**Kick-off: wooden hydraulic gripper kit**

A brand that sells science kits online wants a hand-held wooden gripper, worked by hand through tap water. Children of eight and over build it at home and see water carry a push from one hand to the other. We plan 20,000 kits a year.

**Use**
- It picks up and holds 20 g, such as a small roll of tape.
- One thumb opens and shuts it. The thumb gives 10 N in normal use and 15 N at most, at about 20 mm/s. Nothing may leak or break at 15 N.
- The tips open to at least 75 mm and close until they touch.
- At least 120 mm of free flexible line runs between the gripper and the thumb's end.
- It lasts 1,000 openings and closings indoors, with wet hands and through damp seasons.

**Size and mass**
- Built up, the gripper is at most 270 mm long in any position, not counting the flexible line.
- No rigid piece is longer than 150 mm, so that the kit travels flat in a small mailer.
- The kit weighs at most 30 g dry.

**Building it**
- No glue, and no tools but household scissors.
- It must survive the post loose in a bag. Most returns of such kits are for one small piece lost or snapped, so plan for that.
- It must meet EN 71-1 for this age group.

**Our means**
We are a wooden toy and kit maker with saws, routers, laser cutters, sanding, printing and packing. Our regular suppliers cover turned, stamped and headed metal, springs, plastic and rubber mouldings, tubing, fasteners and laboratory disposables.

The designer's answer:

## What the thumb can give

The thumb pushes with 10 N. I allow 1 N of friction for each of two pistons, so 8 N reaches the mechanism, or 13 N at the 15 N limit. Opening works by suction. One atmosphere on a small piston gives only a few newtons, so every pivot must turn freely, even in damp wood.

A 20 g load weighs 0.2 N. With a friction coefficient of 0.3 and two jaws, each must press with 0.2 / (2 × 0.3) = 0.33 N at its weakest position.

## Choices that fix the layout

| Choice | Taken | Alternative | Why it loses |
|---|---|---|---|
| Jaw motion | Four-bar; each jaw turns 13° over the stroke | One pivot per jaw, 100 mm behind the tip | At 75 mm opening each jaw has turned 22°. Friction of 0.3 holds a smooth round object only to 17° |
| Syringes | Two of 3 ml, 8.8 mm bore | Two of 1 ml, about 4.7 mm bore | 10 N makes 5.8 bar on a push-on hose, against 1.6 bar |
| Wood | 2.5 mm plywood | 4 mm plywood | The 12 g of wood gains 7 g, and the kit passes 30 g |
| Pivots | Headed pin and push-on ring | Screw and lock nut | Twelve of them need a driver and a spanner |

Equal bores pass travel and force 1:1, and the kit needs one kind of syringe.

The mounted syringe lies on the rear of a 130 mm handle with its plunger facing forward. The plunger pushes a slider toward the nose. Two curved rods turn two L-shaped rods, and these swing the jaws. A straight rod guides each jaw.

## From 20 mm of water to 87 mm of opening

The slider travels 20.0 mm, which is 20.0 × 60.8 mm² = 1.22 ml. At 20 mm/s that takes one second.

Each L rod takes the push 14.0 mm from its head pivot and carries the jaw's heel at 29.6 mm. The tips stand about 87 mm apart when the mounted piston bottoms, and they meet at the other end.

The grip is weakest there. Each tip moves about 5 mm per millimetre of slider, so each presses with 4 N / 5 = 0.8 N. Two jaws then hold 2 × 0.3 × 0.8 = 0.48 N, against the 0.2 N needed.

The toothed edges are hollow. With the tips touching, about 13 mm stays open between the middle teeth, so round objects sit in the hollow and thin ones go to the tips.

## Holding the syringe and guiding the slider

Ties alone would let the barrel creep. Its finger flange therefore stands upright in a cross slot in the handle, and the slot's rear wall takes the push. Two ties only hold the barrel down.

A pad, one ply thick, lifts the barrel. The slider's underside hangs 5.5 mm below the plunger's axis and the barrel's radius is 5 mm, so without the pad the slider would foul the handle by 0.5 mm. With it, 2 mm is free.

The thumb disc stands in a slot in the slider. Under the slider a key stands on edge and runs in a 3.0 mm guide slot, with 0.25 mm free on each side. One tie binds plunger, slider and key.

The handle is weakest beside the cross slot, where two strips of 5.0 × 2.5 mm remain. The 13 N acts 8.75 mm above the handle's mid-plane: 114 N mm / 10.4 mm³ = 11 MPa. In 1.5 mm plywood this would be about 25 MPa, too close to the wood's strength for a child's toy.

## Twelve pivots that damp must not clamp

Each 2 mm pin is pressed into a 1.9 mm hole in one layer, and the other layer turns on it with a 2.2 mm hole. The play is set on a feeler as the ring, or at the elbows the pin, is pushed home. This leaves 0.15 mm of end play at the eight pivots that carry the jaws, and 0.45 mm at the ends of the sloping curved rods. A shoulder on the pin would clamp a thick sheet and rattle in a thin one, so the pins are plain.

## Pieces, materials and processes

| Piece (per kit) | Material | Process | What it asks of the shape |
|---|---|---|---|
| Handle, pad, slider (1 each), key (2), curved, L and straight rods, jaws (2 each) | Basswood plywood | Laser cutting | Flat outlines; kerf held closely enough for 1.9 and 2.2 mm holes |
| Pin (16) | Steel C10C, zinc plated | Cold heading, one blow | A small head on plain wire |
| Ring (14) | LDPE | Injection moulding | 1° draft from the middle; straight bore |
| Tip cap (3) | Rubber | Compression moulding | A plain block; a pocket that peels off its core, 0.2 mm higher than the plywood; a 1.9 mm hole for its pin |

Routing the wood would need a cutter thinner than the 1.8 mm slots. The laser needs no tooling, and the left links are the right ones turned over. At 320,000 and 280,000 a year, pins and rings justify a heading die and a mould. The caps, at 60,000 a year, need a mould of their own.

The second key is a spare, because the hook is only 2 mm thick and may snap. Two pins, two rings and one tip cap are spares too, because they are easily lost.

## Bought parts and the water line

- Two 3 ml syringes with Luer slip nozzles.
- Soft PVC hose, 3 mm bore, 4.5 mm outside, 150 mm long. It starts on the nozzle's chamfer and stretches by a third at the 4 mm tip, without clamps. At 15 N the pressure is 15 / 60.8 = 0.25 MPa, or 2.5 bar.
- Six 2.5 × 100 mm nylon cable ties, of which three are spares.
- A strip of 0.15 mm card, as the feeler. It isn't in the model yet.

There is no wiring.

## Building and bleeding

1. Press the head pivots' pins into the L rods, lower these into the handle and push on the rings. Do the same with the straight rods, then the jaws. Push a cap onto each tip and press a pin through both.
2. Pin the slider and hook in the key. Set in a syringe that has drawn water and been bled, and tie plunger, slider and key together. Add the curved rods and their rings.
3. Lay the pad on the handle, lower the slide assembly into the slots and tie down the barrel.
4. Pin the elbows.
5. Fill the second syringe to 1.45 ml with its hose full. Open the jaws fully and push the hose on, so that no air is shut in.

Rings pull off for repair. Ties must be cut, so the kit holds three spare ones.

## Check against the brief

| Target | Verdict |
|---|---|
| Hold 20 g at 10 N of thumb | Met by calculation: 0.48 N, before pivot friction, against 0.2 N, at the weakest position |
| One thumb opens and shuts it | Not shown for opening: the thumb must draw the plunger back by the rim of a plain 12 mm disc. To be tried with children of eight; if they can't, the plunger needs a thumb ring |
| 20 mm/s | Full stroke in 1 s; to be tested for feel |
| No leak or break at 15 N | To be tested; the hose joint must hold 2.5 bar |
| Tips open 75 mm | Met: about 86 mm between the caps |
| Tips touch | Met in the jaws' plane, and by estimate out of it: the caps still overlap by 9 − 2 × 3 = 3 mm; see below |
| 120 mm of free line | Met: 150 − 2 × 8 = 134 mm |
| 270 mm long | Met: 241 mm when shut, from caps to nozzle |
| Rigid pieces to 150 mm | Met: the handle is 130 mm |
| 30 g dry | Met by estimate: 27 g with the present spares, about 29 g with those still to be added |
| No glue, only scissors | Met as to tools once the feeler is added: setting the end play takes one, so the kit must hold a strip of 0.15 mm card, folded in three for the 0.45 mm. A child's force on the press fits is to be tested |
| Lost or snapped piece | Met only in part: the kit holds a spare key and, because they are easier to lose, two spare pins and two rings, with three cable ties and one tip cap. The slider, the pad and the rods have no spare yet; a slider and one rod of each kind must be added, within the 30 g, and a lost pad must be replaced by post |
| 1,000 cycles, damp, post, EN 71-1 | To be tested |

Weak spots:

- The end play lets each tip move an estimated 3 mm out of plane. If one is pushed aside, bare tips, 2.5 mm thick, can pass each other. Each tip therefore has a push-on rubber cap 9 mm high, which is 2 × 3 = 6 mm and half as much again because the 3 mm is a guess, at the cost of a mould and four more small pieces, two caps and two pins, besides the spares. The cap ends about 0.3 mm behind the wooden tip, so that wood still meets wood and the stroke stays the same. A pin through cap and jaw holds it, because a pocket alone would sit loose on a thin sheet. How firmly it holds is to be tested.
- Suction opens the jaws with only about 5 N. A ring set too tight will stop them, and must be eased by hand.
- Nothing locks the grip. Only friction holds it when the thumb lets go.
- The rings lose grip as the LDPE relaxes. This stays open: the grip left after 1,000 cycles must be measured, and if rings creep off, they need a tighter bore or a stiffer plastic.
- Pin ends stand up to 0.4 mm past their rings. Pins of 12 mm would stand about 3 mm past them and could hurt a child, so the pins are 9 mm long. The ends are chamfered, but EN 71-1 must confirm them.

design.py (build123d, millimetres) builds the pieces and their assembly, and ends with product, the parts list, where each made piece names the folder of its shop programs.

FILE: design.py
"""A hand-held plywood claw, worked by two water-filled syringes.

X runs from the handle's nose (x = 0) to its rear, and the jaws point to -X.
The links are drawn for the right side (+Y); the left ones are the same pieces turned over.
"""

from math import acos, asin, atan2, ceil, cos, degrees, floor, hypot, pi, radians, sin, tan

from build123d import *


# Plywood and pivots
PLY = 2.5  # basswood plywood, as sold for model kits
PIN_D, PIN_LENGTH, PIN_LEAD_IN = 2, 9, 0.5  # each pin ends about level with its ring, so that no end sticks out
PIN_HEAD_D, PIN_HEAD_HEIGHT, PIN_HEAD_RIM, PIN_FILLET = 3.6, 1, 0.5, 0.2
TIGHT_HOLE, RUNNING_HOLE = PIN_D - 0.1, PIN_D + 0.2  # each pivot's pin is pressed into one of its two layers, and the other turns on it; a tip cap's pin is pressed into both cap and jaw
# Plywood varies by more than these end plays, so the pins are plain: each play is set on a feeler, and a ring can be eased by hand
END_PLAY = 0.15  # at the eight pivots that carry the jaws, so that they stay free when damp swells the wood
ROD_GAP_UNDER, ROD_GAP_OVER = 0.25, 0.2  # at the two ends of a curved rod, which slopes
RING_D, RING_LENGTH, RING_LEAD_IN, RING_DRAFT = 5, 3.5, 0.3, 1
RING_BORE = PIN_D - 0.1  # it grips the shank with about 20 N

# Handle and pad
HANDLE_LENGTH, HANDLE_WIDTH, CORNER_R = 130, 19.5, 2
HEAD_LENGTH, HEAD_WIDTH, HEAD_SLANT, NOSE_WIDTH = 22.5, 39, 15, 13
NOSE_PIVOT, HEAD_PIVOT = Vector(3.5, 4), Vector(19, 16)
GUIDE_START, GUIDE_WIDTH = 33, PLY + 0.5
FLANGE_SEAT_X, CROSS_SLOT_LENGTH, CROSS_SLOT_WIDTH = 87.5, 1.8, 9.5
TIE_XS, NOTCH_WIDTH, NOTCH_DEPTH = (90.5, 122.5), 3, 2
PAD_X, PAD_RECESS_WIDTH = 85.5, 11

# Slider and key, measured from their front ends
SLIDER_LENGTH, SLIDER_WIDTH, SLIDER_CORNER_R = 23, 19, 2.5
SLIDER_PIVOT = Vector(3.5, 6)
FRONT_NOTCH_DEPTH, REAR_SLOT_X, KEY_SEAT_WIDTH = 3, 16.5, PLY + 0.15
DISC_SLOT_X, DISC_SLOT_LENGTH, DISC_SLOT_WIDTH = 12.5, 1.8, 11
NECK_X, NECK_WIDTH, EAR_WIDTH = 19.5, 10, 16
KEY_DEPTH, KEY_CORNER_R, KEY_PLAY, KEY_LEAD_IN = 7, 1, 0.3, 0.5
HOOK_GAP, HOOK_LIP, HOOK_THICKNESS = PLY + 0.5, 2, 2
DISC_NOTCH_DEPTH = 2.3
TIE_HOLE_HEIGHT = 2

# Rods
STRAIGHT_LENGTH, STRAIGHT_WIDTH = 33.5, 6.5
CURVED_CHORD, CURVED_RISE, CURVED_WIDTH = 40, 6, 7
SHORT_ARM, SHORT_WIDTH, LONG_ARM, LONG_WIDTH = 15, 7, 25.5, 5.2
ELBOW_OUTER_R, ELBOW_INNER_R = 4.5, 4
L_HEAD_HOLE, L_ELBOW_HOLE, L_HEEL_HOLE = Vector(SHORT_ARM, 0), Vector(1, -0.5), Vector(0, -LONG_ARM)

# Jaw, measured from its front hole
JAW_HEEL, HEEL_R = Vector(20, 13.5), 3.5
JAW_WAIST, JAW_CROWN, JAW_SHOULDER, JAW_NOSE, JAW_TIP = (4.5, 13.3), (-12.5, 15), (-44, 8.8), (-52, 2), (-51.5, -3.2)
JAW_BELLY, BELLY_R, WAIST_R, TIP_R = (0, -3.2), 5, 6, 0.6
TEETH, TEETH_CENTRE, CREST_R, ROOT_R = 6, Vector(-26, -50.5), 52.7, 56.2
FIRST_TOOTH_ANGLE, TOOTH_PITCH_ANGLE, TOOTH_R = 75, 7.5, 1
FIRST_GULLET, LAST_GULLET = (-10.3, 1.8), (-48.4, -0.7)

# Tip cap, in the jaw's coordinates. It ends just behind the wooden tip, which still sets where the jaws stop
CAP_CENTRE, CAP_LENGTH, CAP_WIDTH, CAP_HEIGHT, CAP_CORNER_R = Vector(-50.7, 0.3), 7, 6, 9, 1
CAP_PIN, CAP_PLAY = Vector(-49.4, 1.3), 0.2  # a pin through cap and jaw holds the cap, so its pocket can leave room for thick plywood

# Syringe, 3 ml, measured from the outer face of its finger flange
BARREL_D, BORE_D, BARREL_LENGTH, CONE_LENGTH = 10, 8.8, 61.5, 1
FLANGE_SPAN, FLANGE_WIDTH, FLANGE_TIP_R, FLANGE_THICKNESS = 24, 12, 3.5, 1.5
FLANK_ANGLE = degrees(asin((FLANGE_WIDTH / 2 - FLANGE_TIP_R) / (FLANGE_SPAN / 2 - FLANGE_TIP_R)))
LIP_X, LIP_LENGTH, LIP_HEIGHT = 3, 2, 0.2  # a lip in the bore keeps the piston in
LUER_TIP_D, LUER_TAPER, LUER_LENGTH, LUER_BORE, LUER_LEAD_IN = 4, 0.06, 8.5, 2, 0.5  # Luer slip cone, ISO 80369-7
BARREL_WALL = (BARREL_D - BORE_D) / 2
ZERO_MARK = BARREL_LENGTH - BARREL_WALL
NOZZLE_TIP = BARREL_LENGTH + CONE_LENGTH + LUER_LENGTH
MM_PER_ML = 1000 / (pi * BORE_D**2 / 4)
TICKS, TICK_ML, TICK_WIDTH = 31, 0.1, 0.5
TICK_START_ANGLE, SHORT_TICK_ANGLE, LONG_TICK_ANGLE = 55, 45, 70
PLUNGER_LENGTH = 73  # from the thumb disc to the piston's front rib
DISC_D, DISC_THICKNESS = 12, 1.5
RIB_SPAN, RIB_NECK_SPAN, RIB_THICKNESS, RIB_NECK_LENGTH, RIB_TAPER_LENGTH = 8, 6.4, 1, 12, 10
PISTON_LENGTH, PISTON_RIBS, PISTON_RIB_WIDTH, PISTON_CORE_D = 5.5, 3, 1.3, 7.8
PISTON_D = BORE_D + 0.4  # over the free ribs, which the bore squeezes
SEAT_D, SEAT_THICKNESS = 8.2, 1  # the disc that backs the piston
STEM_D, STEM_LENGTH, KNOB_D, KNOB_LENGTH = 3.5, 2, 5.5, 2  # the piston snaps over a knob

# Hose and cable ties
HOSE_D, HOSE_LENGTH = 4.5, 150
HOSE_BORE = 3
WATER_D, WATER_STEPS = 1.8, 16
CUFF_LENGTH, CUFF_WALL, CUFF_RUN_OUT, CUFF_GRIP = 8, 0.6, 4, 0.1  # each end is stretched from its own bore onto a nozzle, and is drawn as it sits
TIE_WIDTH, TIE_THICKNESS, TIE_HEAD, TIE_HEAD_HEIGHT, TIE_HEAD_R, TIE_STUB = 2.5, 1.1, 4.2, 3.4, 0.6, 0.2
TIE_BOW = 0.3  # a tie bows under the board that it is drawn round
TIE_LENGTH = 100  # uncut, as the spare ones are packed

# Layers. The pins through the head reach down to z = 0.
LAYER_GAP = END_PLAY / 2  # on each face of the layer that turns
HANDLE_Z = PIN_LENGTH - 2 * PLY - LAYER_GAP
LINK_Z = HANDLE_Z + PLY + LAYER_GAP
JAW_Z = LINK_Z + PLY + LAYER_GAP
SLIDER_ROOM = 2  # the plunger carries the slider this far above the handle, which leaves 0.6 under its tie and 1 under the heads of its pins
SLIDER_Z = HANDLE_Z + PLY + SLIDER_ROOM
SYRINGE_Z = HANDLE_Z + 2 * PLY + BARREL_D / 2
PLUNGER_TURN = 45  # the mounted plunger's ribs straddle the key's block, which centres it
BLOCK_HEIGHT = SYRINGE_Z - SLIDER_Z - PLY / 2 - RIB_THICKNESS / 2 / sin(radians(PLUNGER_TURN))
CURVED_SLOPE = degrees(asin((SLIDER_Z - LINK_Z) / CURVED_CHORD))  # the curved rods fall from slider to elbow

SLIDER_X = 54.5
BARREL_X = FLANGE_SEAT_X - FLANGE_THICKNESS
PLUNGER_X = SLIDER_X + DISC_SLOT_X - DISC_THICKNESS / 2
SHUT_STROKE = 12.34  # from this pose until the jaws' tips meet; a hard pinch takes up the pivots' play in 0.6 more, before the straight rods can touch
OPEN_STROKE = BARREL_X + ZERO_MARK - PLUNGER_X - PLUNGER_LENGTH  # until the mounted piston bottoms
HAND_FLANGE, HAND_HEADING, HAND_FILL = Vector(88, -65, FLANGE_WIDTH / 2), -4, 16
# The hose makes one U-bend; its control points, from the mounted syringe's flange. It rises to take up its whole length
HOSE_LEAD, HOSE_BEND = 10, [(116, -8, -4), (107, -81, 77), (124, -71, -2)]
SPARE_KEY = Vector(20, -95)
SPARE_PINS, SPARE_RINGS, SPARE_TIES = [(0, -95), (8, -95)], [(0, -86), (8, -86)], [(0, -110), (0, -117), (0, -124)]
SPARE_CAP = Vector(40, -90, (CAP_HEIGHT - PLY) / 2)  # where the origin of its jaw would be


def polar(radius, angle):
    return Vector(radius * cos(radians(angle)), radius * sin(radians(angle)))


def heading(a, b):
    return degrees(atan2(b.Y - a.Y, b.X - a.X))


def apex(a, from_a, b, from_b):
    """The point at the given distances from a and b, to the left of the line from a to b."""
    base = (b - a).length
    return a + polar(from_a, heading(a, b) + degrees(acos((from_a**2 + base**2 - from_b**2) / (2 * from_a * base))))


def tangent_point(centre, radius, point, turn):
    """Where a line from the point touches the circle; turn is 1 or -1 for the two sides."""
    point = Vector(point)
    return centre + polar(radius, heading(centre, point) + turn * degrees(acos(radius / (point - centre).length)))


def corners_at(sketch, *points):
    return [sketch.vertices().sort_by_distance(Vector(point))[0] for point in points]


def linkage(slider_x):
    """The right side's moving pivots: on the slider, at the elbow, at the jaw's heel and at its front hole."""
    slider = SLIDER_PIVOT + Vector(slider_x, 0)
    elbow = apex(HEAD_PIVOT, (L_ELBOW_HOLE - L_HEAD_HOLE).length, slider, CURVED_CHORD * cos(radians(CURVED_SLOPE)))
    heel = apex(HEAD_PIVOT, (L_HEEL_HOLE - L_HEAD_HOLE).length, elbow, (L_HEEL_HOLE - L_ELBOW_HOLE).length)
    front = apex(NOSE_PIVOT, STRAIGHT_LENGTH, heel, JAW_HEEL.length)
    return slider, elbow, heel, front


SLIDER_PIN, ELBOW_PIN, HEEL_PIN, FRONT_PIN = linkage(SLIDER_X)
NOTCHES = [(x, side * HANDLE_WIDTH / 2) for x in TIE_XS for side in (1, -1)]


def make_handle():
    with BuildPart() as handle:
        with BuildSketch() as outline:
            Polygon((0, 0), (HANDLE_LENGTH, 0), (HANDLE_LENGTH, HANDLE_WIDTH / 2), (HEAD_LENGTH, HANDLE_WIDTH / 2),
                    (HEAD_LENGTH, HEAD_WIDTH / 2), (HEAD_SLANT, HEAD_WIDTH / 2), (0, NOSE_WIDTH / 2), align=None)
            fillet(corners_at(outline, (HANDLE_LENGTH, HANDLE_WIDTH / 2), (HEAD_LENGTH, HEAD_WIDTH / 2)), CORNER_R)
            with Locations(NOSE_PIVOT, HEAD_PIVOT):
                Circle(RUNNING_HOLE / 2, mode=Mode.SUBTRACT)
            mirror(about=Plane.XZ)
            # Guide slot for the key, ending in a cross slot for the barrel's finger flange
            with Locations(((GUIDE_START + FLANGE_SEAT_X) / 2, 0)):
                SlotOverall(FLANGE_SEAT_X - GUIDE_START, GUIDE_WIDTH, mode=Mode.SUBTRACT)
            with Locations((FLANGE_SEAT_X, 0)):
                Rectangle(CROSS_SLOT_LENGTH, CROSS_SLOT_WIDTH, align=(Align.MAX, Align.CENTER), mode=Mode.SUBTRACT)
            with Locations(*NOTCHES):
                Rectangle(NOTCH_WIDTH, 2 * NOTCH_DEPTH, mode=Mode.SUBTRACT)
        extrude(amount=PLY)
    return handle.part


def make_pad():
    with BuildPart() as pad:
        with BuildSketch() as outline:
            Rectangle(HANDLE_LENGTH - PAD_X, HANDLE_WIDTH, align=(Align.MIN, Align.CENTER))
            fillet(outline.vertices().group_by(Axis.X)[-1], CORNER_R)
            Rectangle(FLANGE_SEAT_X - PAD_X, PAD_RECESS_WIDTH, align=(Align.MIN, Align.CENTER), mode=Mode.SUBTRACT)
            with Locations(*[(x - PAD_X, y) for x, y in NOTCHES]):
                Rectangle(NOTCH_WIDTH, 2 * NOTCH_DEPTH, mode=Mode.SUBTRACT)
        extrude(amount=PLY)
    return pad.part


def make_slider():
    from_front = (Align.MIN, Align.CENTER)
    with BuildPart() as slider:
        with BuildSketch():
            RectangleRounded(NECK_X - NOTCH_WIDTH / 2, SLIDER_WIDTH, SLIDER_CORNER_R, align=from_front)
            # Neck and ears that keep the tie in place
            Rectangle(SLIDER_LENGTH, NECK_WIDTH, align=from_front)
            with Locations((NECK_X + NOTCH_WIDTH / 2, 0)):
                Rectangle(SLIDER_LENGTH - NECK_X - NOTCH_WIDTH / 2, EAR_WIDTH, align=from_front)
            # Seats for the key's hook and block
            Rectangle(FRONT_NOTCH_DEPTH, KEY_SEAT_WIDTH, align=from_front, mode=Mode.SUBTRACT)
            with Locations((REAR_SLOT_X, 0)):
                Rectangle(SLIDER_LENGTH, KEY_SEAT_WIDTH, align=from_front, mode=Mode.SUBTRACT)
            # The thumb disc stands in this slot, and pushes and pulls the slider by it
            with Locations((DISC_SLOT_X, 0)):
                Rectangle(DISC_SLOT_LENGTH, DISC_SLOT_WIDTH, mode=Mode.SUBTRACT)
            with Locations(SLIDER_PIVOT, (SLIDER_PIVOT.X, -SLIDER_PIVOT.Y)):
                Circle(TIGHT_HOLE / 2, mode=Mode.SUBTRACT)
        extrude(amount=PLY)
    return slider.part


def make_key():
    """Stands on edge under the slider, whose underside is y = 0, and runs in the handle's guide slot."""
    post, block, top = FRONT_NOTCH_DEPTH - KEY_PLAY, REAR_SLOT_X + KEY_PLAY, HOOK_GAP + HOOK_THICKNESS
    with BuildPart() as key:
        with BuildSketch() as outline:
            Polygon((0, -KEY_DEPTH), (SLIDER_LENGTH, -KEY_DEPTH), (SLIDER_LENGTH, BLOCK_HEIGHT), (block, BLOCK_HEIGHT),
                    (block, 0), (post, 0), (post, HOOK_GAP), (post + HOOK_LIP, HOOK_GAP), (post + HOOK_LIP, top), (0, top), align=None)
            fillet(corners_at(outline, (0, -KEY_DEPTH), (SLIDER_LENGTH, -KEY_DEPTH), (0, top)), KEY_CORNER_R)
            chamfer(corners_at(outline, (block, BLOCK_HEIGHT)), KEY_LEAD_IN)
            with Locations((DISC_SLOT_X, 0)):
                Rectangle(DISC_SLOT_LENGTH, 2 * DISC_NOTCH_DEPTH, mode=Mode.SUBTRACT)
            # The tie bears on the top of this hole, and draws the key up against the slider and the plunger
            with Locations((NECK_X, -TIE_BOW)):
                Rectangle(NOTCH_WIDTH, TIE_HOLE_HEIGHT, align=(Align.CENTER, Align.MAX), mode=Mode.SUBTRACT)
        extrude(amount=PLY)
    return key.part


def make_straight_rod():
    with BuildPart() as rod:
        with BuildSketch():
            with Locations((STRAIGHT_LENGTH / 2, 0)):
                SlotCenterToCenter(STRAIGHT_LENGTH, STRAIGHT_WIDTH)
            Circle(TIGHT_HOLE / 2, mode=Mode.SUBTRACT)
            with Locations((STRAIGHT_LENGTH, 0)):
                Circle(RUNNING_HOLE / 2, mode=Mode.SUBTRACT)
        extrude(amount=PLY)
    return rod.part


def make_curved_rod():
    with BuildPart() as rod:
        with BuildSketch():
            with BuildLine(mode=Mode.PRIVATE) as middle:
                ThreePointArc((0, 0), (CURVED_CHORD / 2, -CURVED_RISE), (CURVED_CHORD, 0))
            SlotArc(middle.edge(), CURVED_WIDTH)
            with Locations((0, 0), (CURVED_CHORD, 0)):
                Circle(RUNNING_HOLE / 2, mode=Mode.SUBTRACT)
        extrude(amount=PLY)
    return rod.part


def make_l_rod():
    short, long = SHORT_WIDTH / 2, LONG_WIDTH / 2
    with BuildPart() as rod:
        with BuildSketch() as outline:
            Polygon((-long, short), (-long, -LONG_ARM), (long, -LONG_ARM), (long, -short), (SHORT_ARM, -short), (SHORT_ARM, short), align=None)
            fillet(corners_at(outline, (-long, short)), ELBOW_OUTER_R)
            fillet(corners_at(outline, (long, -short)), ELBOW_INNER_R)
            with Locations(L_HEAD_HOLE):
                Circle(short)
            with Locations(L_HEEL_HOLE):
                Circle(long)
                Circle(RUNNING_HOLE / 2, mode=Mode.SUBTRACT)
            with Locations(L_HEAD_HOLE, L_ELBOW_HOLE):
                Circle(TIGHT_HOLE / 2, mode=Mode.SUBTRACT)
        extrude(amount=PLY)
    return rod.part


def make_jaw():
    teeth = [TEETH_CENTRE + polar(ROOT_R if k % 2 else CREST_R, FIRST_TOOTH_ANGLE + k * TOOTH_PITCH_ANGLE / 2) for k in range(2 * TEETH - 1)]
    heel_out, heel_in = tangent_point(JAW_HEEL, HEEL_R, JAW_WAIST, -1), tangent_point(JAW_HEEL, HEEL_R, JAW_BELLY, 1)
    with BuildPart() as jaw:
        with BuildSketch() as outline:
            with BuildLine():
                back = ThreePointArc(JAW_WAIST, JAW_CROWN, JAW_SHOULDER)
                shoulder = TangentArc(JAW_SHOULDER, JAW_NOSE, tangent=back % 1)
                TangentArc(JAW_NOSE, JAW_TIP, tangent=shoulder % 1)
                Polyline(JAW_TIP, LAST_GULLET, *reversed(teeth), FIRST_GULLET, JAW_BELLY, heel_in)
                ThreePointArc(heel_in, JAW_HEEL + Vector(HEEL_R, 0), heel_out)
                Line(heel_out, JAW_WAIST)
            make_face()
            fillet(corners_at(outline, FIRST_GULLET, *teeth, LAST_GULLET), TOOTH_R)
            fillet(corners_at(outline, JAW_BELLY), BELLY_R)
            fillet(corners_at(outline, JAW_WAIST), WAIST_R)
            fillet(corners_at(outline, JAW_TIP), TIP_R)
            with Locations((0, 0), JAW_HEEL, CAP_PIN):
                Circle(TIGHT_HOLE / 2, mode=Mode.SUBTRACT)
        extrude(amount=PLY, dir=(0, 0, 1))
    return jaw.part


def make_tip_cap():
    """In the jaw's coordinates, with a pocket that follows the jaw's last tooth, so that a push from inside seats it."""
    jaw_outline = Pos(0, 0, -PLY - CAP_PLAY / 2) * Face(make_jaw().faces().sort_by(Axis.Z)[-1].outer_wire())
    with BuildPart() as cap:
        with BuildSketch(Plane.XY.offset(PLY / 2)):
            with Locations(CAP_CENTRE):
                RectangleRounded(CAP_LENGTH, CAP_WIDTH, CAP_CORNER_R)
        extrude(amount=CAP_HEIGHT / 2, both=True)
        extrude(jaw_outline, amount=PLY + CAP_PLAY, dir=(0, 0, 1), mode=Mode.SUBTRACT)
        with Locations((CAP_PIN.X, CAP_PIN.Y, PLY / 2)):
            Cylinder(TIGHT_HOLE / 2, CAP_HEIGHT, mode=Mode.SUBTRACT)
    return cap.part


def make_pin():
    """The head bears on z = 0, and the shank points down."""
    shank, head = PIN_D / 2, PIN_HEAD_D / 2
    with BuildPart() as pin:
        with BuildSketch(Plane.XZ) as section:
            with BuildLine():
                Polyline((0, PIN_HEAD_HEIGHT), (0, -PIN_LENGTH), (shank - PIN_LEAD_IN, -PIN_LENGTH), (shank, PIN_LEAD_IN - PIN_LENGTH),
                         (shank, 0), (head, 0), (head, PIN_HEAD_RIM))
                TangentArc((0, PIN_HEAD_HEIGHT), (head, PIN_HEAD_RIM), tangent=(1, 0))
            make_face()
            fillet(corners_at(section, (shank, 0), (head, 0), (head, PIN_HEAD_RIM)), PIN_FILLET)
        revolve(axis=Axis.Z)
    return pin.part


def make_ring():
    """Alike at both ends, and drafted from its middle plane, z = 0."""
    bore, end = RING_BORE / 2, RING_LENGTH / 2
    with BuildPart() as ring:
        with BuildSketch(Plane.XZ) as section:
            rim = RING_D / 2 - end * tan(radians(RING_DRAFT))
            Polygon((bore, -end), (rim, -end), (RING_D / 2, 0), (rim, end), (bore, end), align=None)
            chamfer(corners_at(section, (bore, -end), (bore, end)), RING_LEAD_IN)
            fillet(corners_at(section, (rim, -end), (rim, end)), RING_LEAD_IN)
        revolve(axis=Axis.Z)
    return ring.part


def make_barrel():
    """Along X from the finger flange, with the scale on top."""
    outer, bore = BARREL_D / 2, BORE_D / 2
    hub, tip_centre = FLANGE_WIDTH / 2, FLANGE_SPAN / 2 - FLANGE_TIP_R
    scale_edge = Plane.XY.rotated((TICK_START_ANGLE, 0, 0))
    with BuildPart() as barrel:
        with BuildSketch(scale_edge):
            Polygon((0, bore), (LIP_X - LIP_LENGTH / 2, bore), (LIP_X, bore - LIP_HEIGHT), (LIP_X + LIP_LENGTH / 2, bore), (ZERO_MARK, bore),
                    (ZERO_MARK + CONE_LENGTH, LUER_BORE / 2), (NOZZLE_TIP, LUER_BORE / 2),
                    (NOZZLE_TIP, LUER_TIP_D / 2 - LUER_LEAD_IN), (NOZZLE_TIP - LUER_LEAD_IN, (LUER_TIP_D + LUER_TAPER * LUER_LEAD_IN) / 2),
                    (NOZZLE_TIP - LUER_LENGTH, (LUER_TIP_D + LUER_TAPER * LUER_LENGTH) / 2), (BARREL_LENGTH, outer), (0, outer), align=None)
        revolve(axis=Axis.X)
        with BuildSketch(Plane.YZ):
            with BuildLine():
                flank = Line(polar(hub, 90 - FLANK_ANGLE), Vector(tip_centre, 0) + polar(FLANGE_TIP_R, 90 - FLANK_ANGLE))
                TangentArc(flank @ 1, (FLANGE_SPAN / 2, 0), tangent=flank % 1)
                TangentArc(flank @ 0, (0, hub), tangent=-(flank % 0))
                mirror(about=Plane.XZ)
                mirror(about=Plane.YZ)
            make_face()
            Circle(bore, mode=Mode.SUBTRACT)
        extrude(amount=FLANGE_THICKNESS, dir=(1, 0, 0))
        # Graduation: a tick for each 0.1 ml, a long one for each 0.5 ml
        for sweep_angle, long in ((SHORT_TICK_ANGLE, False), (LONG_TICK_ANGLE, True)):
            with BuildSketch(scale_edge):
                with Locations(*[(ZERO_MARK - k * TICK_ML * MM_PER_ML, outer) for k in range(TICKS) if (k % 5 == 0) == long]):
                    RegularPolygon(TICK_WIDTH / 2, 4)
            revolve(axis=Axis.X, revolution_arc=sweep_angle, mode=Mode.SUBTRACT)
    return barrel.part


def knob_outline(seat):
    """Half the section of the knob that stands on the plunger's seat and carries the piston."""
    return [(seat, STEM_D / 2), (seat + STEM_LENGTH, STEM_D / 2), (seat + STEM_LENGTH, KNOB_D / 2),
            (seat + STEM_LENGTH + KNOB_LENGTH, STEM_D / 2), (seat + STEM_LENGTH + KNOB_LENGTH, 0)]


def make_plunger():
    """Along X from the outer face of the thumb disc."""
    seat = PLUNGER_LENGTH - PISTON_LENGTH
    edge = [(0, RIB_NECK_SPAN / 2), (RIB_NECK_LENGTH, RIB_NECK_SPAN / 2), (RIB_NECK_LENGTH + RIB_TAPER_LENGTH, RIB_SPAN / 2), (seat - SEAT_THICKNESS, RIB_SPAN / 2)]
    with BuildPart() as plunger:
        with BuildSketch(Plane.XY, Plane.XZ):
            Polygon(*[(x, -y) for x, y in edge], *reversed(edge), align=None)
        extrude(amount=RIB_THICKNESS / 2, both=True)
        with BuildSketch():
            Rectangle(DISC_THICKNESS, DISC_D / 2, align=Align.MIN)
            Polygon(*reversed(knob_outline(seat)), (seat, SEAT_D / 2), (seat - SEAT_THICKNESS, SEAT_D / 2), (seat - SEAT_THICKNESS, 0), align=None)
        revolve(axis=Axis.X)
    return plunger.part


def make_piston():
    """In the plunger's coordinates, with three sealing ribs and a nose that fills the barrel's cone."""
    seat = PLUNGER_LENGTH - PISTON_LENGTH
    pitch = (PISTON_LENGTH - PISTON_RIB_WIDTH) / (PISTON_RIBS - 1)
    with BuildPart() as piston:
        with BuildSketch():
            Polygon(*knob_outline(seat), (PLUNGER_LENGTH + CONE_LENGTH, 0), (PLUNGER_LENGTH + CONE_LENGTH, LUER_BORE / 2),
                    (PLUNGER_LENGTH, PISTON_CORE_D / 2), (seat, PISTON_CORE_D / 2), align=None)
            with Locations((seat + PISTON_LENGTH / 2, (PISTON_D - PISTON_RIB_WIDTH) / 2)):
                with GridLocations(pitch, 0, PISTON_RIBS, 1):
                    RectangleRounded(PISTON_RIB_WIDTH, PISTON_RIB_WIDTH, PISTON_RIB_WIDTH / 3)
        revolve(axis=Axis.X)
    return piston.part


MOUNTED = Location((BARREL_X, 0, SYRINGE_Z))
HAND = Location(HAND_FLANGE, (0, 0, HAND_HEADING))
HAND_AXIS = polar(1, HAND_HEADING)


def hose_bend():
    """The hose's centre line between its two cuffs, in the mounted syringe's coordinates."""
    mounted, hand = Plane.XY, Plane(MOUNTED.inverse() * HAND)
    start, end = (syringe.origin + syringe.x_dir * (NOZZLE_TIP + CUFF_RUN_OUT) for syringe in (mounted, hand))
    return Edge.make_bezier(start, start + mounted.x_dir * HOSE_LEAD, *HOSE_BEND, end + hand.x_dir * HOSE_LEAD, end)


def make_hose():
    """In the mounted syringe's coordinates, as it lies, with each end stretched over a nozzle."""
    mouth, run_out = NOZZLE_TIP - CUFF_LENGTH, NOZZLE_TIP + CUFF_RUN_OUT
    at_tip = (LUER_TIP_D - CUFF_GRIP) / 2
    at_mouth = at_tip + LUER_TAPER * CUFF_LENGTH / 2
    with BuildPart() as hose:
        with BuildSketch(Plane.YZ.offset(run_out)):
            Circle(HOSE_D / 2)
            Circle(HOSE_BORE / 2, mode=Mode.SUBTRACT)
        sweep(path=hose_bend())
        for syringe in (Plane.XY, Plane(MOUNTED.inverse() * HAND)):
            with BuildSketch(syringe):
                Polygon((mouth, at_mouth), (NOZZLE_TIP, at_tip), (run_out, HOSE_BORE / 2), (run_out, HOSE_D / 2),
                        (NOZZLE_TIP, at_tip + CUFF_WALL), (mouth, at_mouth + CUFF_WALL), align=None)
            revolve(axis=Axis(syringe.origin, syringe.x_dir))
    return hose.part


def cable_tie(radius, width, top, bottom):
    """A tie drawn tight round a rod along X and the boards under it, with its head on the right and its tail cut off."""
    corner = Vector(width / 2, top)
    touch = tangent_point(Vector(0, 0), radius, corner, 1)
    outward = Vector(0, touch.X, touch.Y).normalized()
    with BuildPart() as tie:
        with BuildSketch(Plane.YZ):
            with BuildLine():
                Polyline(touch, corner, (corner.X, bottom))
                ThreePointArc((corner.X, bottom), (0, bottom - TIE_BOW), (-corner.X, bottom))
                Polyline((-corner.X, bottom), (-corner.X, top), (-touch.X, touch.Y))
                ThreePointArc((-touch.X, touch.Y), (0, radius), touch)
            bundle = make_face()
            offset(amount=TIE_THICKNESS)
            add(bundle, mode=Mode.SUBTRACT)
        extrude(amount=TIE_WIDTH / 2, both=True)
        with BuildSketch(Plane(outward * (radius + TIE_THICKNESS / 4), x_dir=(1, 0, 0), z_dir=outward)):
            RectangleRounded(TIE_HEAD, TIE_HEAD, TIE_HEAD_R)
        extrude(amount=TIE_HEAD_HEIGHT)
        crown = tie.faces().sort_by(Axis((0, 0, 0), outward))[-1]
        chamfer(crown.edges(), TIE_HEAD_R / 2)
        with BuildSketch(Plane(crown.center(), x_dir=(1, 0, 0), z_dir=outward)):
            Rectangle(TIE_WIDTH, TIE_THICKNESS)
        extrude(amount=TIE_STUB)
    return tie.part


def make_barrel_tie():
    return cable_tie(BARREL_D / 2, HANDLE_WIDTH - 2 * NOTCH_DEPTH, -BARREL_D / 2, HANDLE_Z - SYRINGE_Z)


def make_plunger_tie():
    return cable_tie(hypot(RIB_NECK_SPAN, RIB_THICKNESS) / 2, NECK_WIDTH, SLIDER_Z + PLY - SYRINGE_Z, SLIDER_Z - SYRINGE_Z)


def make_spare_tie():
    """Straight and uncut, along X from its head."""
    with BuildPart() as tie:
        with BuildSketch():
            Rectangle(TIE_LENGTH, TIE_WIDTH, align=(Align.MIN, Align.CENTER))
        extrude(amount=TIE_THICKNESS)
        with BuildSketch():
            RectangleRounded(TIE_HEAD, TIE_HEAD, TIE_HEAD_R)
        extrude(amount=TIE_HEAD_HEIGHT)
    return tie.part


SIDES = {"right": 1, "left": -1}


def at(point, side, z):
    return Vector(point.X, side * point.Y, z)


def lay(side, z, start, end, hole=Vector(0, 0), second_hole=Vector(1, 0), slope=0):
    """Lays a link with one hole on the pivot at start and its second hole toward end; on the left it is turned over."""
    return (Location(at(start, side, z + PLY / 2), (0, 0, side * heading(start, end))) * Rot(0, slope, 0) * Rot(90 - 90 * side, 0, 0)
            * Rot(0, 0, -heading(hole, second_hole)) * Pos(-hole.X, -hole.Y, -PLY / 2))


if __name__ == "__main__":
    pin, ring, barrel, plunger, piston = make_pin(), make_ring(), make_barrel(), make_plunger(), make_piston()
    curved_rod, l_rod, straight_rod, jaw = make_curved_rod(), make_l_rod(), make_straight_rod(), make_jaw()
    key, barrel_tie = make_key(), make_barrel_tie()
    tip_cap, spare_tie = make_tip_cap(), make_spare_tie()
    sides = SIDES.values()
    curved_z = SLIDER_Z + PLY + ROD_GAP_UNDER
    # Each pivot with its head on top: where it stands, and the faces of its head and of its ring
    stacks = [(HEAD_PIVOT, LINK_Z + PLY, HANDLE_Z - LAYER_GAP), (ELBOW_PIN, LINK_Z + 2 * PLY + ROD_GAP_UNDER + ROD_GAP_OVER, LINK_Z),
              (NOSE_PIVOT, LINK_Z + PLY, HANDLE_Z - LAYER_GAP), (HEEL_PIN, JAW_Z + PLY, LINK_Z - LAYER_GAP), (FRONT_PIN, JAW_Z + PLY, LINK_Z - LAYER_GAP)]
    mounted_plunger = Location((PLUNGER_X, 0, SYRINGE_Z), (PLUNGER_TURN, 0, 0))
    jaw_places = [lay(side, JAW_Z, FRONT_PIN, HEEL_PIN, second_hole=JAW_HEEL) for side in sides]
    hand_barrel = HAND * Rot(FLANK_ANGLE, 0, 0)  # it lies on a flank of its flange
    hand_plunger = hand_barrel * Pos(ZERO_MARK - HAND_FILL - PLUNGER_LENGTH, 0, 0)

    assembly = Compound(children=[
        Location((0, 0, HANDLE_Z)) * make_handle(),  # Handle-1
        Location((PAD_X, 0, HANDLE_Z + PLY)) * make_pad(),  # Pad-1
        Location((SLIDER_X, 0, SLIDER_Z)) * make_slider(),  # Slider-1
        Location((SLIDER_X, PLY / 2, SLIDER_Z), (90, 0, 0)) * key,  # Key-1
        Location(SPARE_KEY) * key,  # Key-2
        *[lay(side, curved_z, SLIDER_PIN, ELBOW_PIN, slope=CURVED_SLOPE) * curved_rod for side in sides],  # Curved rod
        *[lay(side, LINK_Z, HEAD_PIVOT, ELBOW_PIN, L_HEAD_HOLE, L_ELBOW_HOLE) * l_rod for side in sides],  # L rod
        *[lay(side, LINK_Z, NOSE_PIVOT, FRONT_PIN) * straight_rod for side in sides],  # Straight rod
        *[place * jaw for place in jaw_places],  # Jaw
        *[place * tip_cap for place in jaw_places],  # Tip cap
        Location(SPARE_CAP) * tip_cap,  # Tip cap-3
        *[Location(at(point, side, top)) * pin for point, top, _ in stacks for side in sides],  # Pin
        *[Location(at(SLIDER_PIN, side, SLIDER_Z), (180, 0, 0)) * pin for side in sides],  # Pin
        *[Location((x, y, PIN_HEAD_HEIGHT), (180, 0, 0)) * pin for x, y in SPARE_PINS],  # Pin
        *[Location((place * Pos(CAP_PIN + Vector(0, 0, PLY / 2))).position + Vector(0, 0, CAP_HEIGHT / 2)) * pin for place in jaw_places],  # Pin
        *[Location(at(point, side, under - RING_LENGTH / 2)) * ring for point, _, under in stacks for side in sides],  # Ring
        *[Location((x, y, RING_LENGTH / 2)) * ring for x, y in SPARE_RINGS],  # Ring
        *[Location(at(SLIDER_PIN, side, curved_z + PLY + ROD_GAP_OVER + RING_LENGTH / 2)) * ring for side in sides],  # Slider ring
        MOUNTED * Rot(-90, 0, 0) * barrel,  # Barrel-1
        mounted_plunger * plunger,  # Plunger-1
        mounted_plunger * piston,  # Piston-1
        hand_barrel * barrel,  # Barrel-2
        hand_plunger * plunger,  # Plunger-2
        hand_plunger * piston,  # Piston-2
        MOUNTED * make_hose(),  # Hose-1
        *[Location((x, 0, SYRINGE_Z)) * barrel_tie for x in TIE_XS],  # Barrel tie
        Location((SLIDER_X + NECK_X, 0, SYRINGE_Z)) * make_plunger_tie(),  # Plunger tie-1
        *[Location((x, y, 0)) * spare_tie for x, y in SPARE_TIES],  # Spare tie
    ])

    WOOD = {"material": "plywood", "finish": "maple"}
    SYRINGE = "syringe 3 ml with Luer slip nozzle, as hydraulic cylinder"
    TIE = {"bought": "cable tie 2.5 x 100", "material": "PA6", "finish": "white plastic", "flexible": True}
    UP, DOWN = [0, 0, 1], [0, 0, -1]
    SPARES = ["Key-2", "Pin-13", "Pin-14", "Ring-11", "Ring-12", "Tip cap-3", "Spare tie-1", "Spare tie-2", "Spare tie-3"]
    CAP_PINS = ["Pin-15", "Pin-16"]
    HEAD, ELBOW, NOSE, HEEL, FRONT, SLIDER = range(6)
    TIGHT_IN = {HEAD: "L rod-{}", ELBOW: "L rod-{}", NOSE: "Straight rod-{}", HEEL: "Jaw-{}", FRONT: "Jaw-{}", SLIDER: "Slider-1"}

    def pins(pivot):
        return [f"Pin-{2 * pivot + k}" for k in (1, 2)]

    def rings(pivot):
        return [f"Slider ring-{k}" if pivot == SLIDER else f"Ring-{2 * pivot + k}" for k in (1, 2)]

    def pinned(k, *pivots):
        return [copies(pivot)[k] for pivot in pivots for copies in (pins, rings)]

    def fit_link(link, k, *pivots):
        """The link's pins are pressed in to their heads. It is lowered with them into the layer below, and the rings are pushed home on a feeler."""
        group = f"{link} {k + 1} with pins"
        return [{"group": group, "steps": [{"put": [f"{link}-{k + 1}"]}, {"put": [pins(pivot)[k] for pivot in pivots], "from": UP, "travel": 15}]},
                {"put": [f"@{group}"], "from": UP, "travel": 25},
                {"put": [rings(pivot)[k] for pivot in pivots], "from": DOWN, "travel": 15}]

    def hinge(name, pivot, on, moves, point, side, z):
        return {"name": name, "type": "hinge", "on": on, "moves": moves, "at": at(point, side, z), "axis": [0, 0, side], "range": swing(pivot)}

    def swing(pivot):
        """How far a pivot turns from this pose over the slider's whole stroke, rounded outward to whole degrees."""
        angles = [pivot_angles(SLIDER_X + OPEN_STROKE - (OPEN_STROKE + SHUT_STROKE) * k / 20)[pivot] - pivot_angles(SLIDER_X)[pivot] for k in range(21)]
        return [floor(min(angles)), ceil(max(angles))]

    def pivot_angles(slider_x):
        slider, elbow, heel, front = linkage(slider_x)
        return {SLIDER: heading(slider, elbow), HEAD: heading(HEAD_PIVOT, elbow), NOSE: heading(NOSE_PIVOT, front), HEEL: heading(front, heel) - heading(HEAD_PIVOT, elbow)}

    bodies = {"handle": ["Handle-1"], "slider": ["Slider-1", "Key-1", "Plunger-1", "Piston-1", "Plunger tie-1", *pinned(0, SLIDER), *pinned(1, SLIDER)],
              "hand plunger": ["Plunger-2", "Piston-2"]}
    pivots, loops = [], []
    for k, (name, side) in enumerate(SIDES.items()):
        bodies |= {f"{name} curved rod": [f"Curved rod-{k + 1}"], f"{name} L rod": [f"L rod-{k + 1}", *pinned(k, HEAD, ELBOW)],
                   f"{name} straight rod": [f"Straight rod-{k + 1}", *pinned(k, NOSE)], f"{name} jaw": [f"Jaw-{k + 1}", f"Tip cap-{k + 1}", CAP_PINS[k], *pinned(k, HEEL, FRONT)]}
        pivots += [hinge(f"{name} slider pivot", SLIDER, "slider", f"{name} curved rod", SLIDER_PIN, side, curved_z),
                   hinge(f"{name} head pivot", HEAD, "handle", f"{name} L rod", HEAD_PIVOT, side, LINK_Z),
                   hinge(f"{name} nose pivot", NOSE, "handle", f"{name} straight rod", NOSE_PIVOT, side, LINK_Z),
                   hinge(f"{name} heel pivot", HEEL, f"{name} L rod", f"{name} jaw", HEEL_PIN, side, JAW_Z)]
        loops += [{"between": [f"{name} curved rod", f"{name} L rod"], "at": at(ELBOW_PIN, side, JAW_Z), "axis": UP},
                  {"between": [f"{name} jaw", f"{name} straight rod"], "at": at(FRONT_PIN, side, JAW_Z), "axis": UP}]

    bend, piston_nose = MOUNTED * hose_bend(), Pos(PLUNGER_LENGTH + CONE_LENGTH, 0, 0)
    water = [["hand plunger", (hand_plunger * piston_nose).position, HAND_AXIS],
             *[["handle", bend @ (k / WATER_STEPS), -(bend % (k / WATER_STEPS))] for k in range(WATER_STEPS, -1, -1)],
             ["slider", (mounted_plunger * piston_nose).position, [-1, 0, 0]]]

    product = {
        "name": "Hydraulic manipulator",
        "yearly": 20000,
        "pieces": {
            **{name: {"folder": name.lower().replace(" ", "_"), **WOOD} for name in ("Handle", "Pad", "Slider", "Key", "Curved rod", "L rod", "Straight rod", "Jaw")},
            "Pin": {"folder": "pin", "material": "cold-heading steel C10C", "finish": "zinc steel"},
            "Ring": {"folder": "ring", "material": "LDPE", "finish": "#f26a1b plastic"},
            "Slider ring": {"folder": "ring", "material": "LDPE", "finish": "#dde4ee plastic"},
            "Tip cap": {"folder": "tip_cap", "material": "rubber", "finish": "black rubber"},
            "Barrel": {"bought": SYRINGE, "material": "PP", "finish": "clear", "grams": 1.4},
            "Plunger": {"bought": SYRINGE, "material": "PP", "finish": "#e6e6f0 plastic", "grams": 1.1},
            "Piston": {"bought": SYRINGE, "material": "rubber", "finish": "black rubber", "grams": 0.3},
            "Hose": {"bought": f"soft PVC hose {HOSE_BORE} x {HOSE_D}, {HOSE_LENGTH} long, 70 Shore A", "material": "PVC", "finish": "#e4e6f2 plastic", "tube": HOSE_D, "grams": 1.6},
            "Barrel tie": {**TIE, "grams": 0.2},
            "Plunger tie": {**TIE, "grams": 0.15},
            "Spare tie": {**TIE, "grams": 0.3},
        },
        "bodies": bodies,
        "joins": [
            *[[pin_copy, ring_copy, "press"] for pivot in range(6) for pin_copy, ring_copy in zip(pins(pivot), rings(pivot))],
            *[[pins(pivot)[k], link.format(k + 1), "press"] for pivot, link in TIGHT_IN.items() for k in (0, 1)],
            *[[f"Barrel tie-{k}", held, "tie"] for k in (1, 2) for held in ("Barrel-1", "Pad-1", "Handle-1")],
            *[["Plunger tie-1", held, "tie"] for held in ("Plunger-1", "Slider-1", "Key-1")],
            ["Hose-1", "Barrel-1", "press"], ["Hose-1", "Barrel-2", "press"],
            *[[CAP_PINS[k], f"{held}-{k + 1}", "press"] for k in (0, 1) for held in ("Jaw", "Tip cap")],
        ],
        "joints": [
            {"name": "grip", "type": "slide", "on": "handle", "moves": "slider", "at": [PLUNGER_X, 0, SYRINGE_Z], "axis": [-1, 0, 0], "range": [-OPEN_STROKE, SHUT_STROKE]},
            # An empty syringe has over 50 mm of stroke; filled and joined, it goes only as far as the slider
            {"name": "thumb", "type": "slide", "on": "handle", "moves": "hand plunger", "at": HAND_FLANGE, "axis": HAND_AXIS, "range": [-OPEN_STROKE, SHUT_STROKE],
             "holds_by": ["Piston-2", "Barrel-2"]},
            *pivots,
        ],
        "loops": loops,
        # No electrics and no wire: the supply is the thumb, and water pushes from piston to piston through the hose, 1:1 between equal bores.
        "couples": [{"follows": "grip", "drive": "thumb", "ratio": 1, "cable": True}],
        "cables": [{"d": WATER_D, "finish": "clear", "through": water}],
        "stops": [{"joint": "grip", "at": SHUT_STROKE, "between": ["Jaw-1", "Jaw-2"]}, {"joint": "grip", "at": -OPEN_STROKE, "between": ["Piston-1", "Barrel-1"]}],
        # Shutting: 10 N of thumb, 15 N at most, less 2 N of seal friction. Opening is by suction, which gives about 5 N; one rating stands for both
        "drives": [{"joint": "grip", "by": ["Barrel-1", "Plunger-1"], "rated": 8, "peak": 13, "speed": 20}],
        "tools": [{"on": "Jaw-1", "at": (jaw_places[0] * Pos(TEETH_CENTRE + Vector(0, CREST_R, PLY / 2))).position, "payload_kg": 0.02}],
        "order": [
            {"put": ["Handle-1"]},
            # From the handle outward, so that each link is lowered into holes that are already located
            *[step for link, *carried in (("L rod", HEAD), ("Straight rod", NOSE), ("Jaw", HEEL, FRONT)) for k in (0, 1) for step in fit_link(link, k, *carried)],
            # Each cap goes on from the tip's inner side, along the last tooth, and is pinned
            *[{"put": [f"Tip cap-{k + 1}"], "from": at(polar(1, 220), side, 0), "travel": 15} for k, side in enumerate(sides)],
            {"put": CAP_PINS, "from": UP, "travel": 15},
            {"group": "slide", "steps": [
                {"put": ["Slider-1"]},
                {"put": pins(SLIDER), "from": DOWN, "travel": 15},
                {"put": ["Key-1"], "turn": {"at": [SLIDER_X + FRONT_NOTCH_DEPTH, 0, SLIDER_Z + PLY], "axis": [0, 1, 0], "angle": 15}, "path": [[-4, 0, 0], [0, 0, -20]]},
                # This syringe has drawn water, and has been bled with its nozzle up. Key and slider are pinched together until the tie locks them.
                {"put": ["Barrel-1", "Plunger-1", "Piston-1"], "from": UP, "travel": 30},
                {"put": ["Plunger tie-1"], "in_place": "tied"},
                {"put": ["Curved rod-1", "Curved rod-2"], "from": UP, "travel": 20},
                {"put": rings(SLIDER), "from": UP, "travel": 15}]},
            {"put": ["Pad-1"], "from": UP, "travel": 20},
            {"put": ["@slide"], "from": UP, "travel": 30},
            {"put": ["Barrel tie-1", "Barrel tie-2"], "in_place": "tied"},
            # The elbow pins pass through the curved rods and are pressed into the L rods, onto a feeler; their rings go home on the wood
            {"put": pins(ELBOW), "from": UP, "travel": 25},
            {"put": rings(ELBOW), "from": DOWN, "travel": 15},
            # The hand syringe draws water through the hose, and is bled until it holds 1.45 ml and the hose is full to its mouth
            {"group": "filled line", "steps": [
                {"put": ["Barrel-2", "Plunger-2", "Piston-2"]},
                {"put": ["Hose-1"], "from": HAND_AXIS, "travel": 20}]},
            # The jaws are opened until the mounted piston bottoms and water stands at its nozzle's mouth, so the line goes on with no air shut in
            {"put": ["@filled line"], "from": [1, 0, 0], "travel": 20},
            {"put": SPARES, "from": UP, "travel": 10},
        ],
        "show": [{"move": {"thumb": -OPEN_STROKE}, "seconds": 1}, {"move": {"thumb": SHUT_STROKE}, "seconds": 1.5}, {"move": {"thumb": -OPEN_STROKE}, "seconds": 1.5},
                 {"move": {"thumb": SHUT_STROKE}, "seconds": 1.2}, {"move": {"thumb": 0}, "seconds": 1}],
        "carries": [{"on": ["Jaw-1", "Jaw-2"], "newtons": 0.2}],
        "stands": False,  # held in the hand
        "beside": SPARES,
        "spec": {
            "grams": 27,
            "work": [{"drive": "thumb", "by": "finger", "out": "right nose pivot", "travel": 70, "newtons": 55}],  # N mm for both jaws: 0.8 N each, when nearly shut
            "loads": [{"joint": "grip", "newtons": 15}, {"in": "Hose-1", "bar": 2.5}],
            "flows": [{"of": "water", "bar": 2.5, "in": (HAND * Pos(ZERO_MARK - 2, 0, 0)).position, "out": (MOUNTED * Pos(ZERO_MARK - 2, 0, 0)).position, "bore": 1.5}],
        },
    }
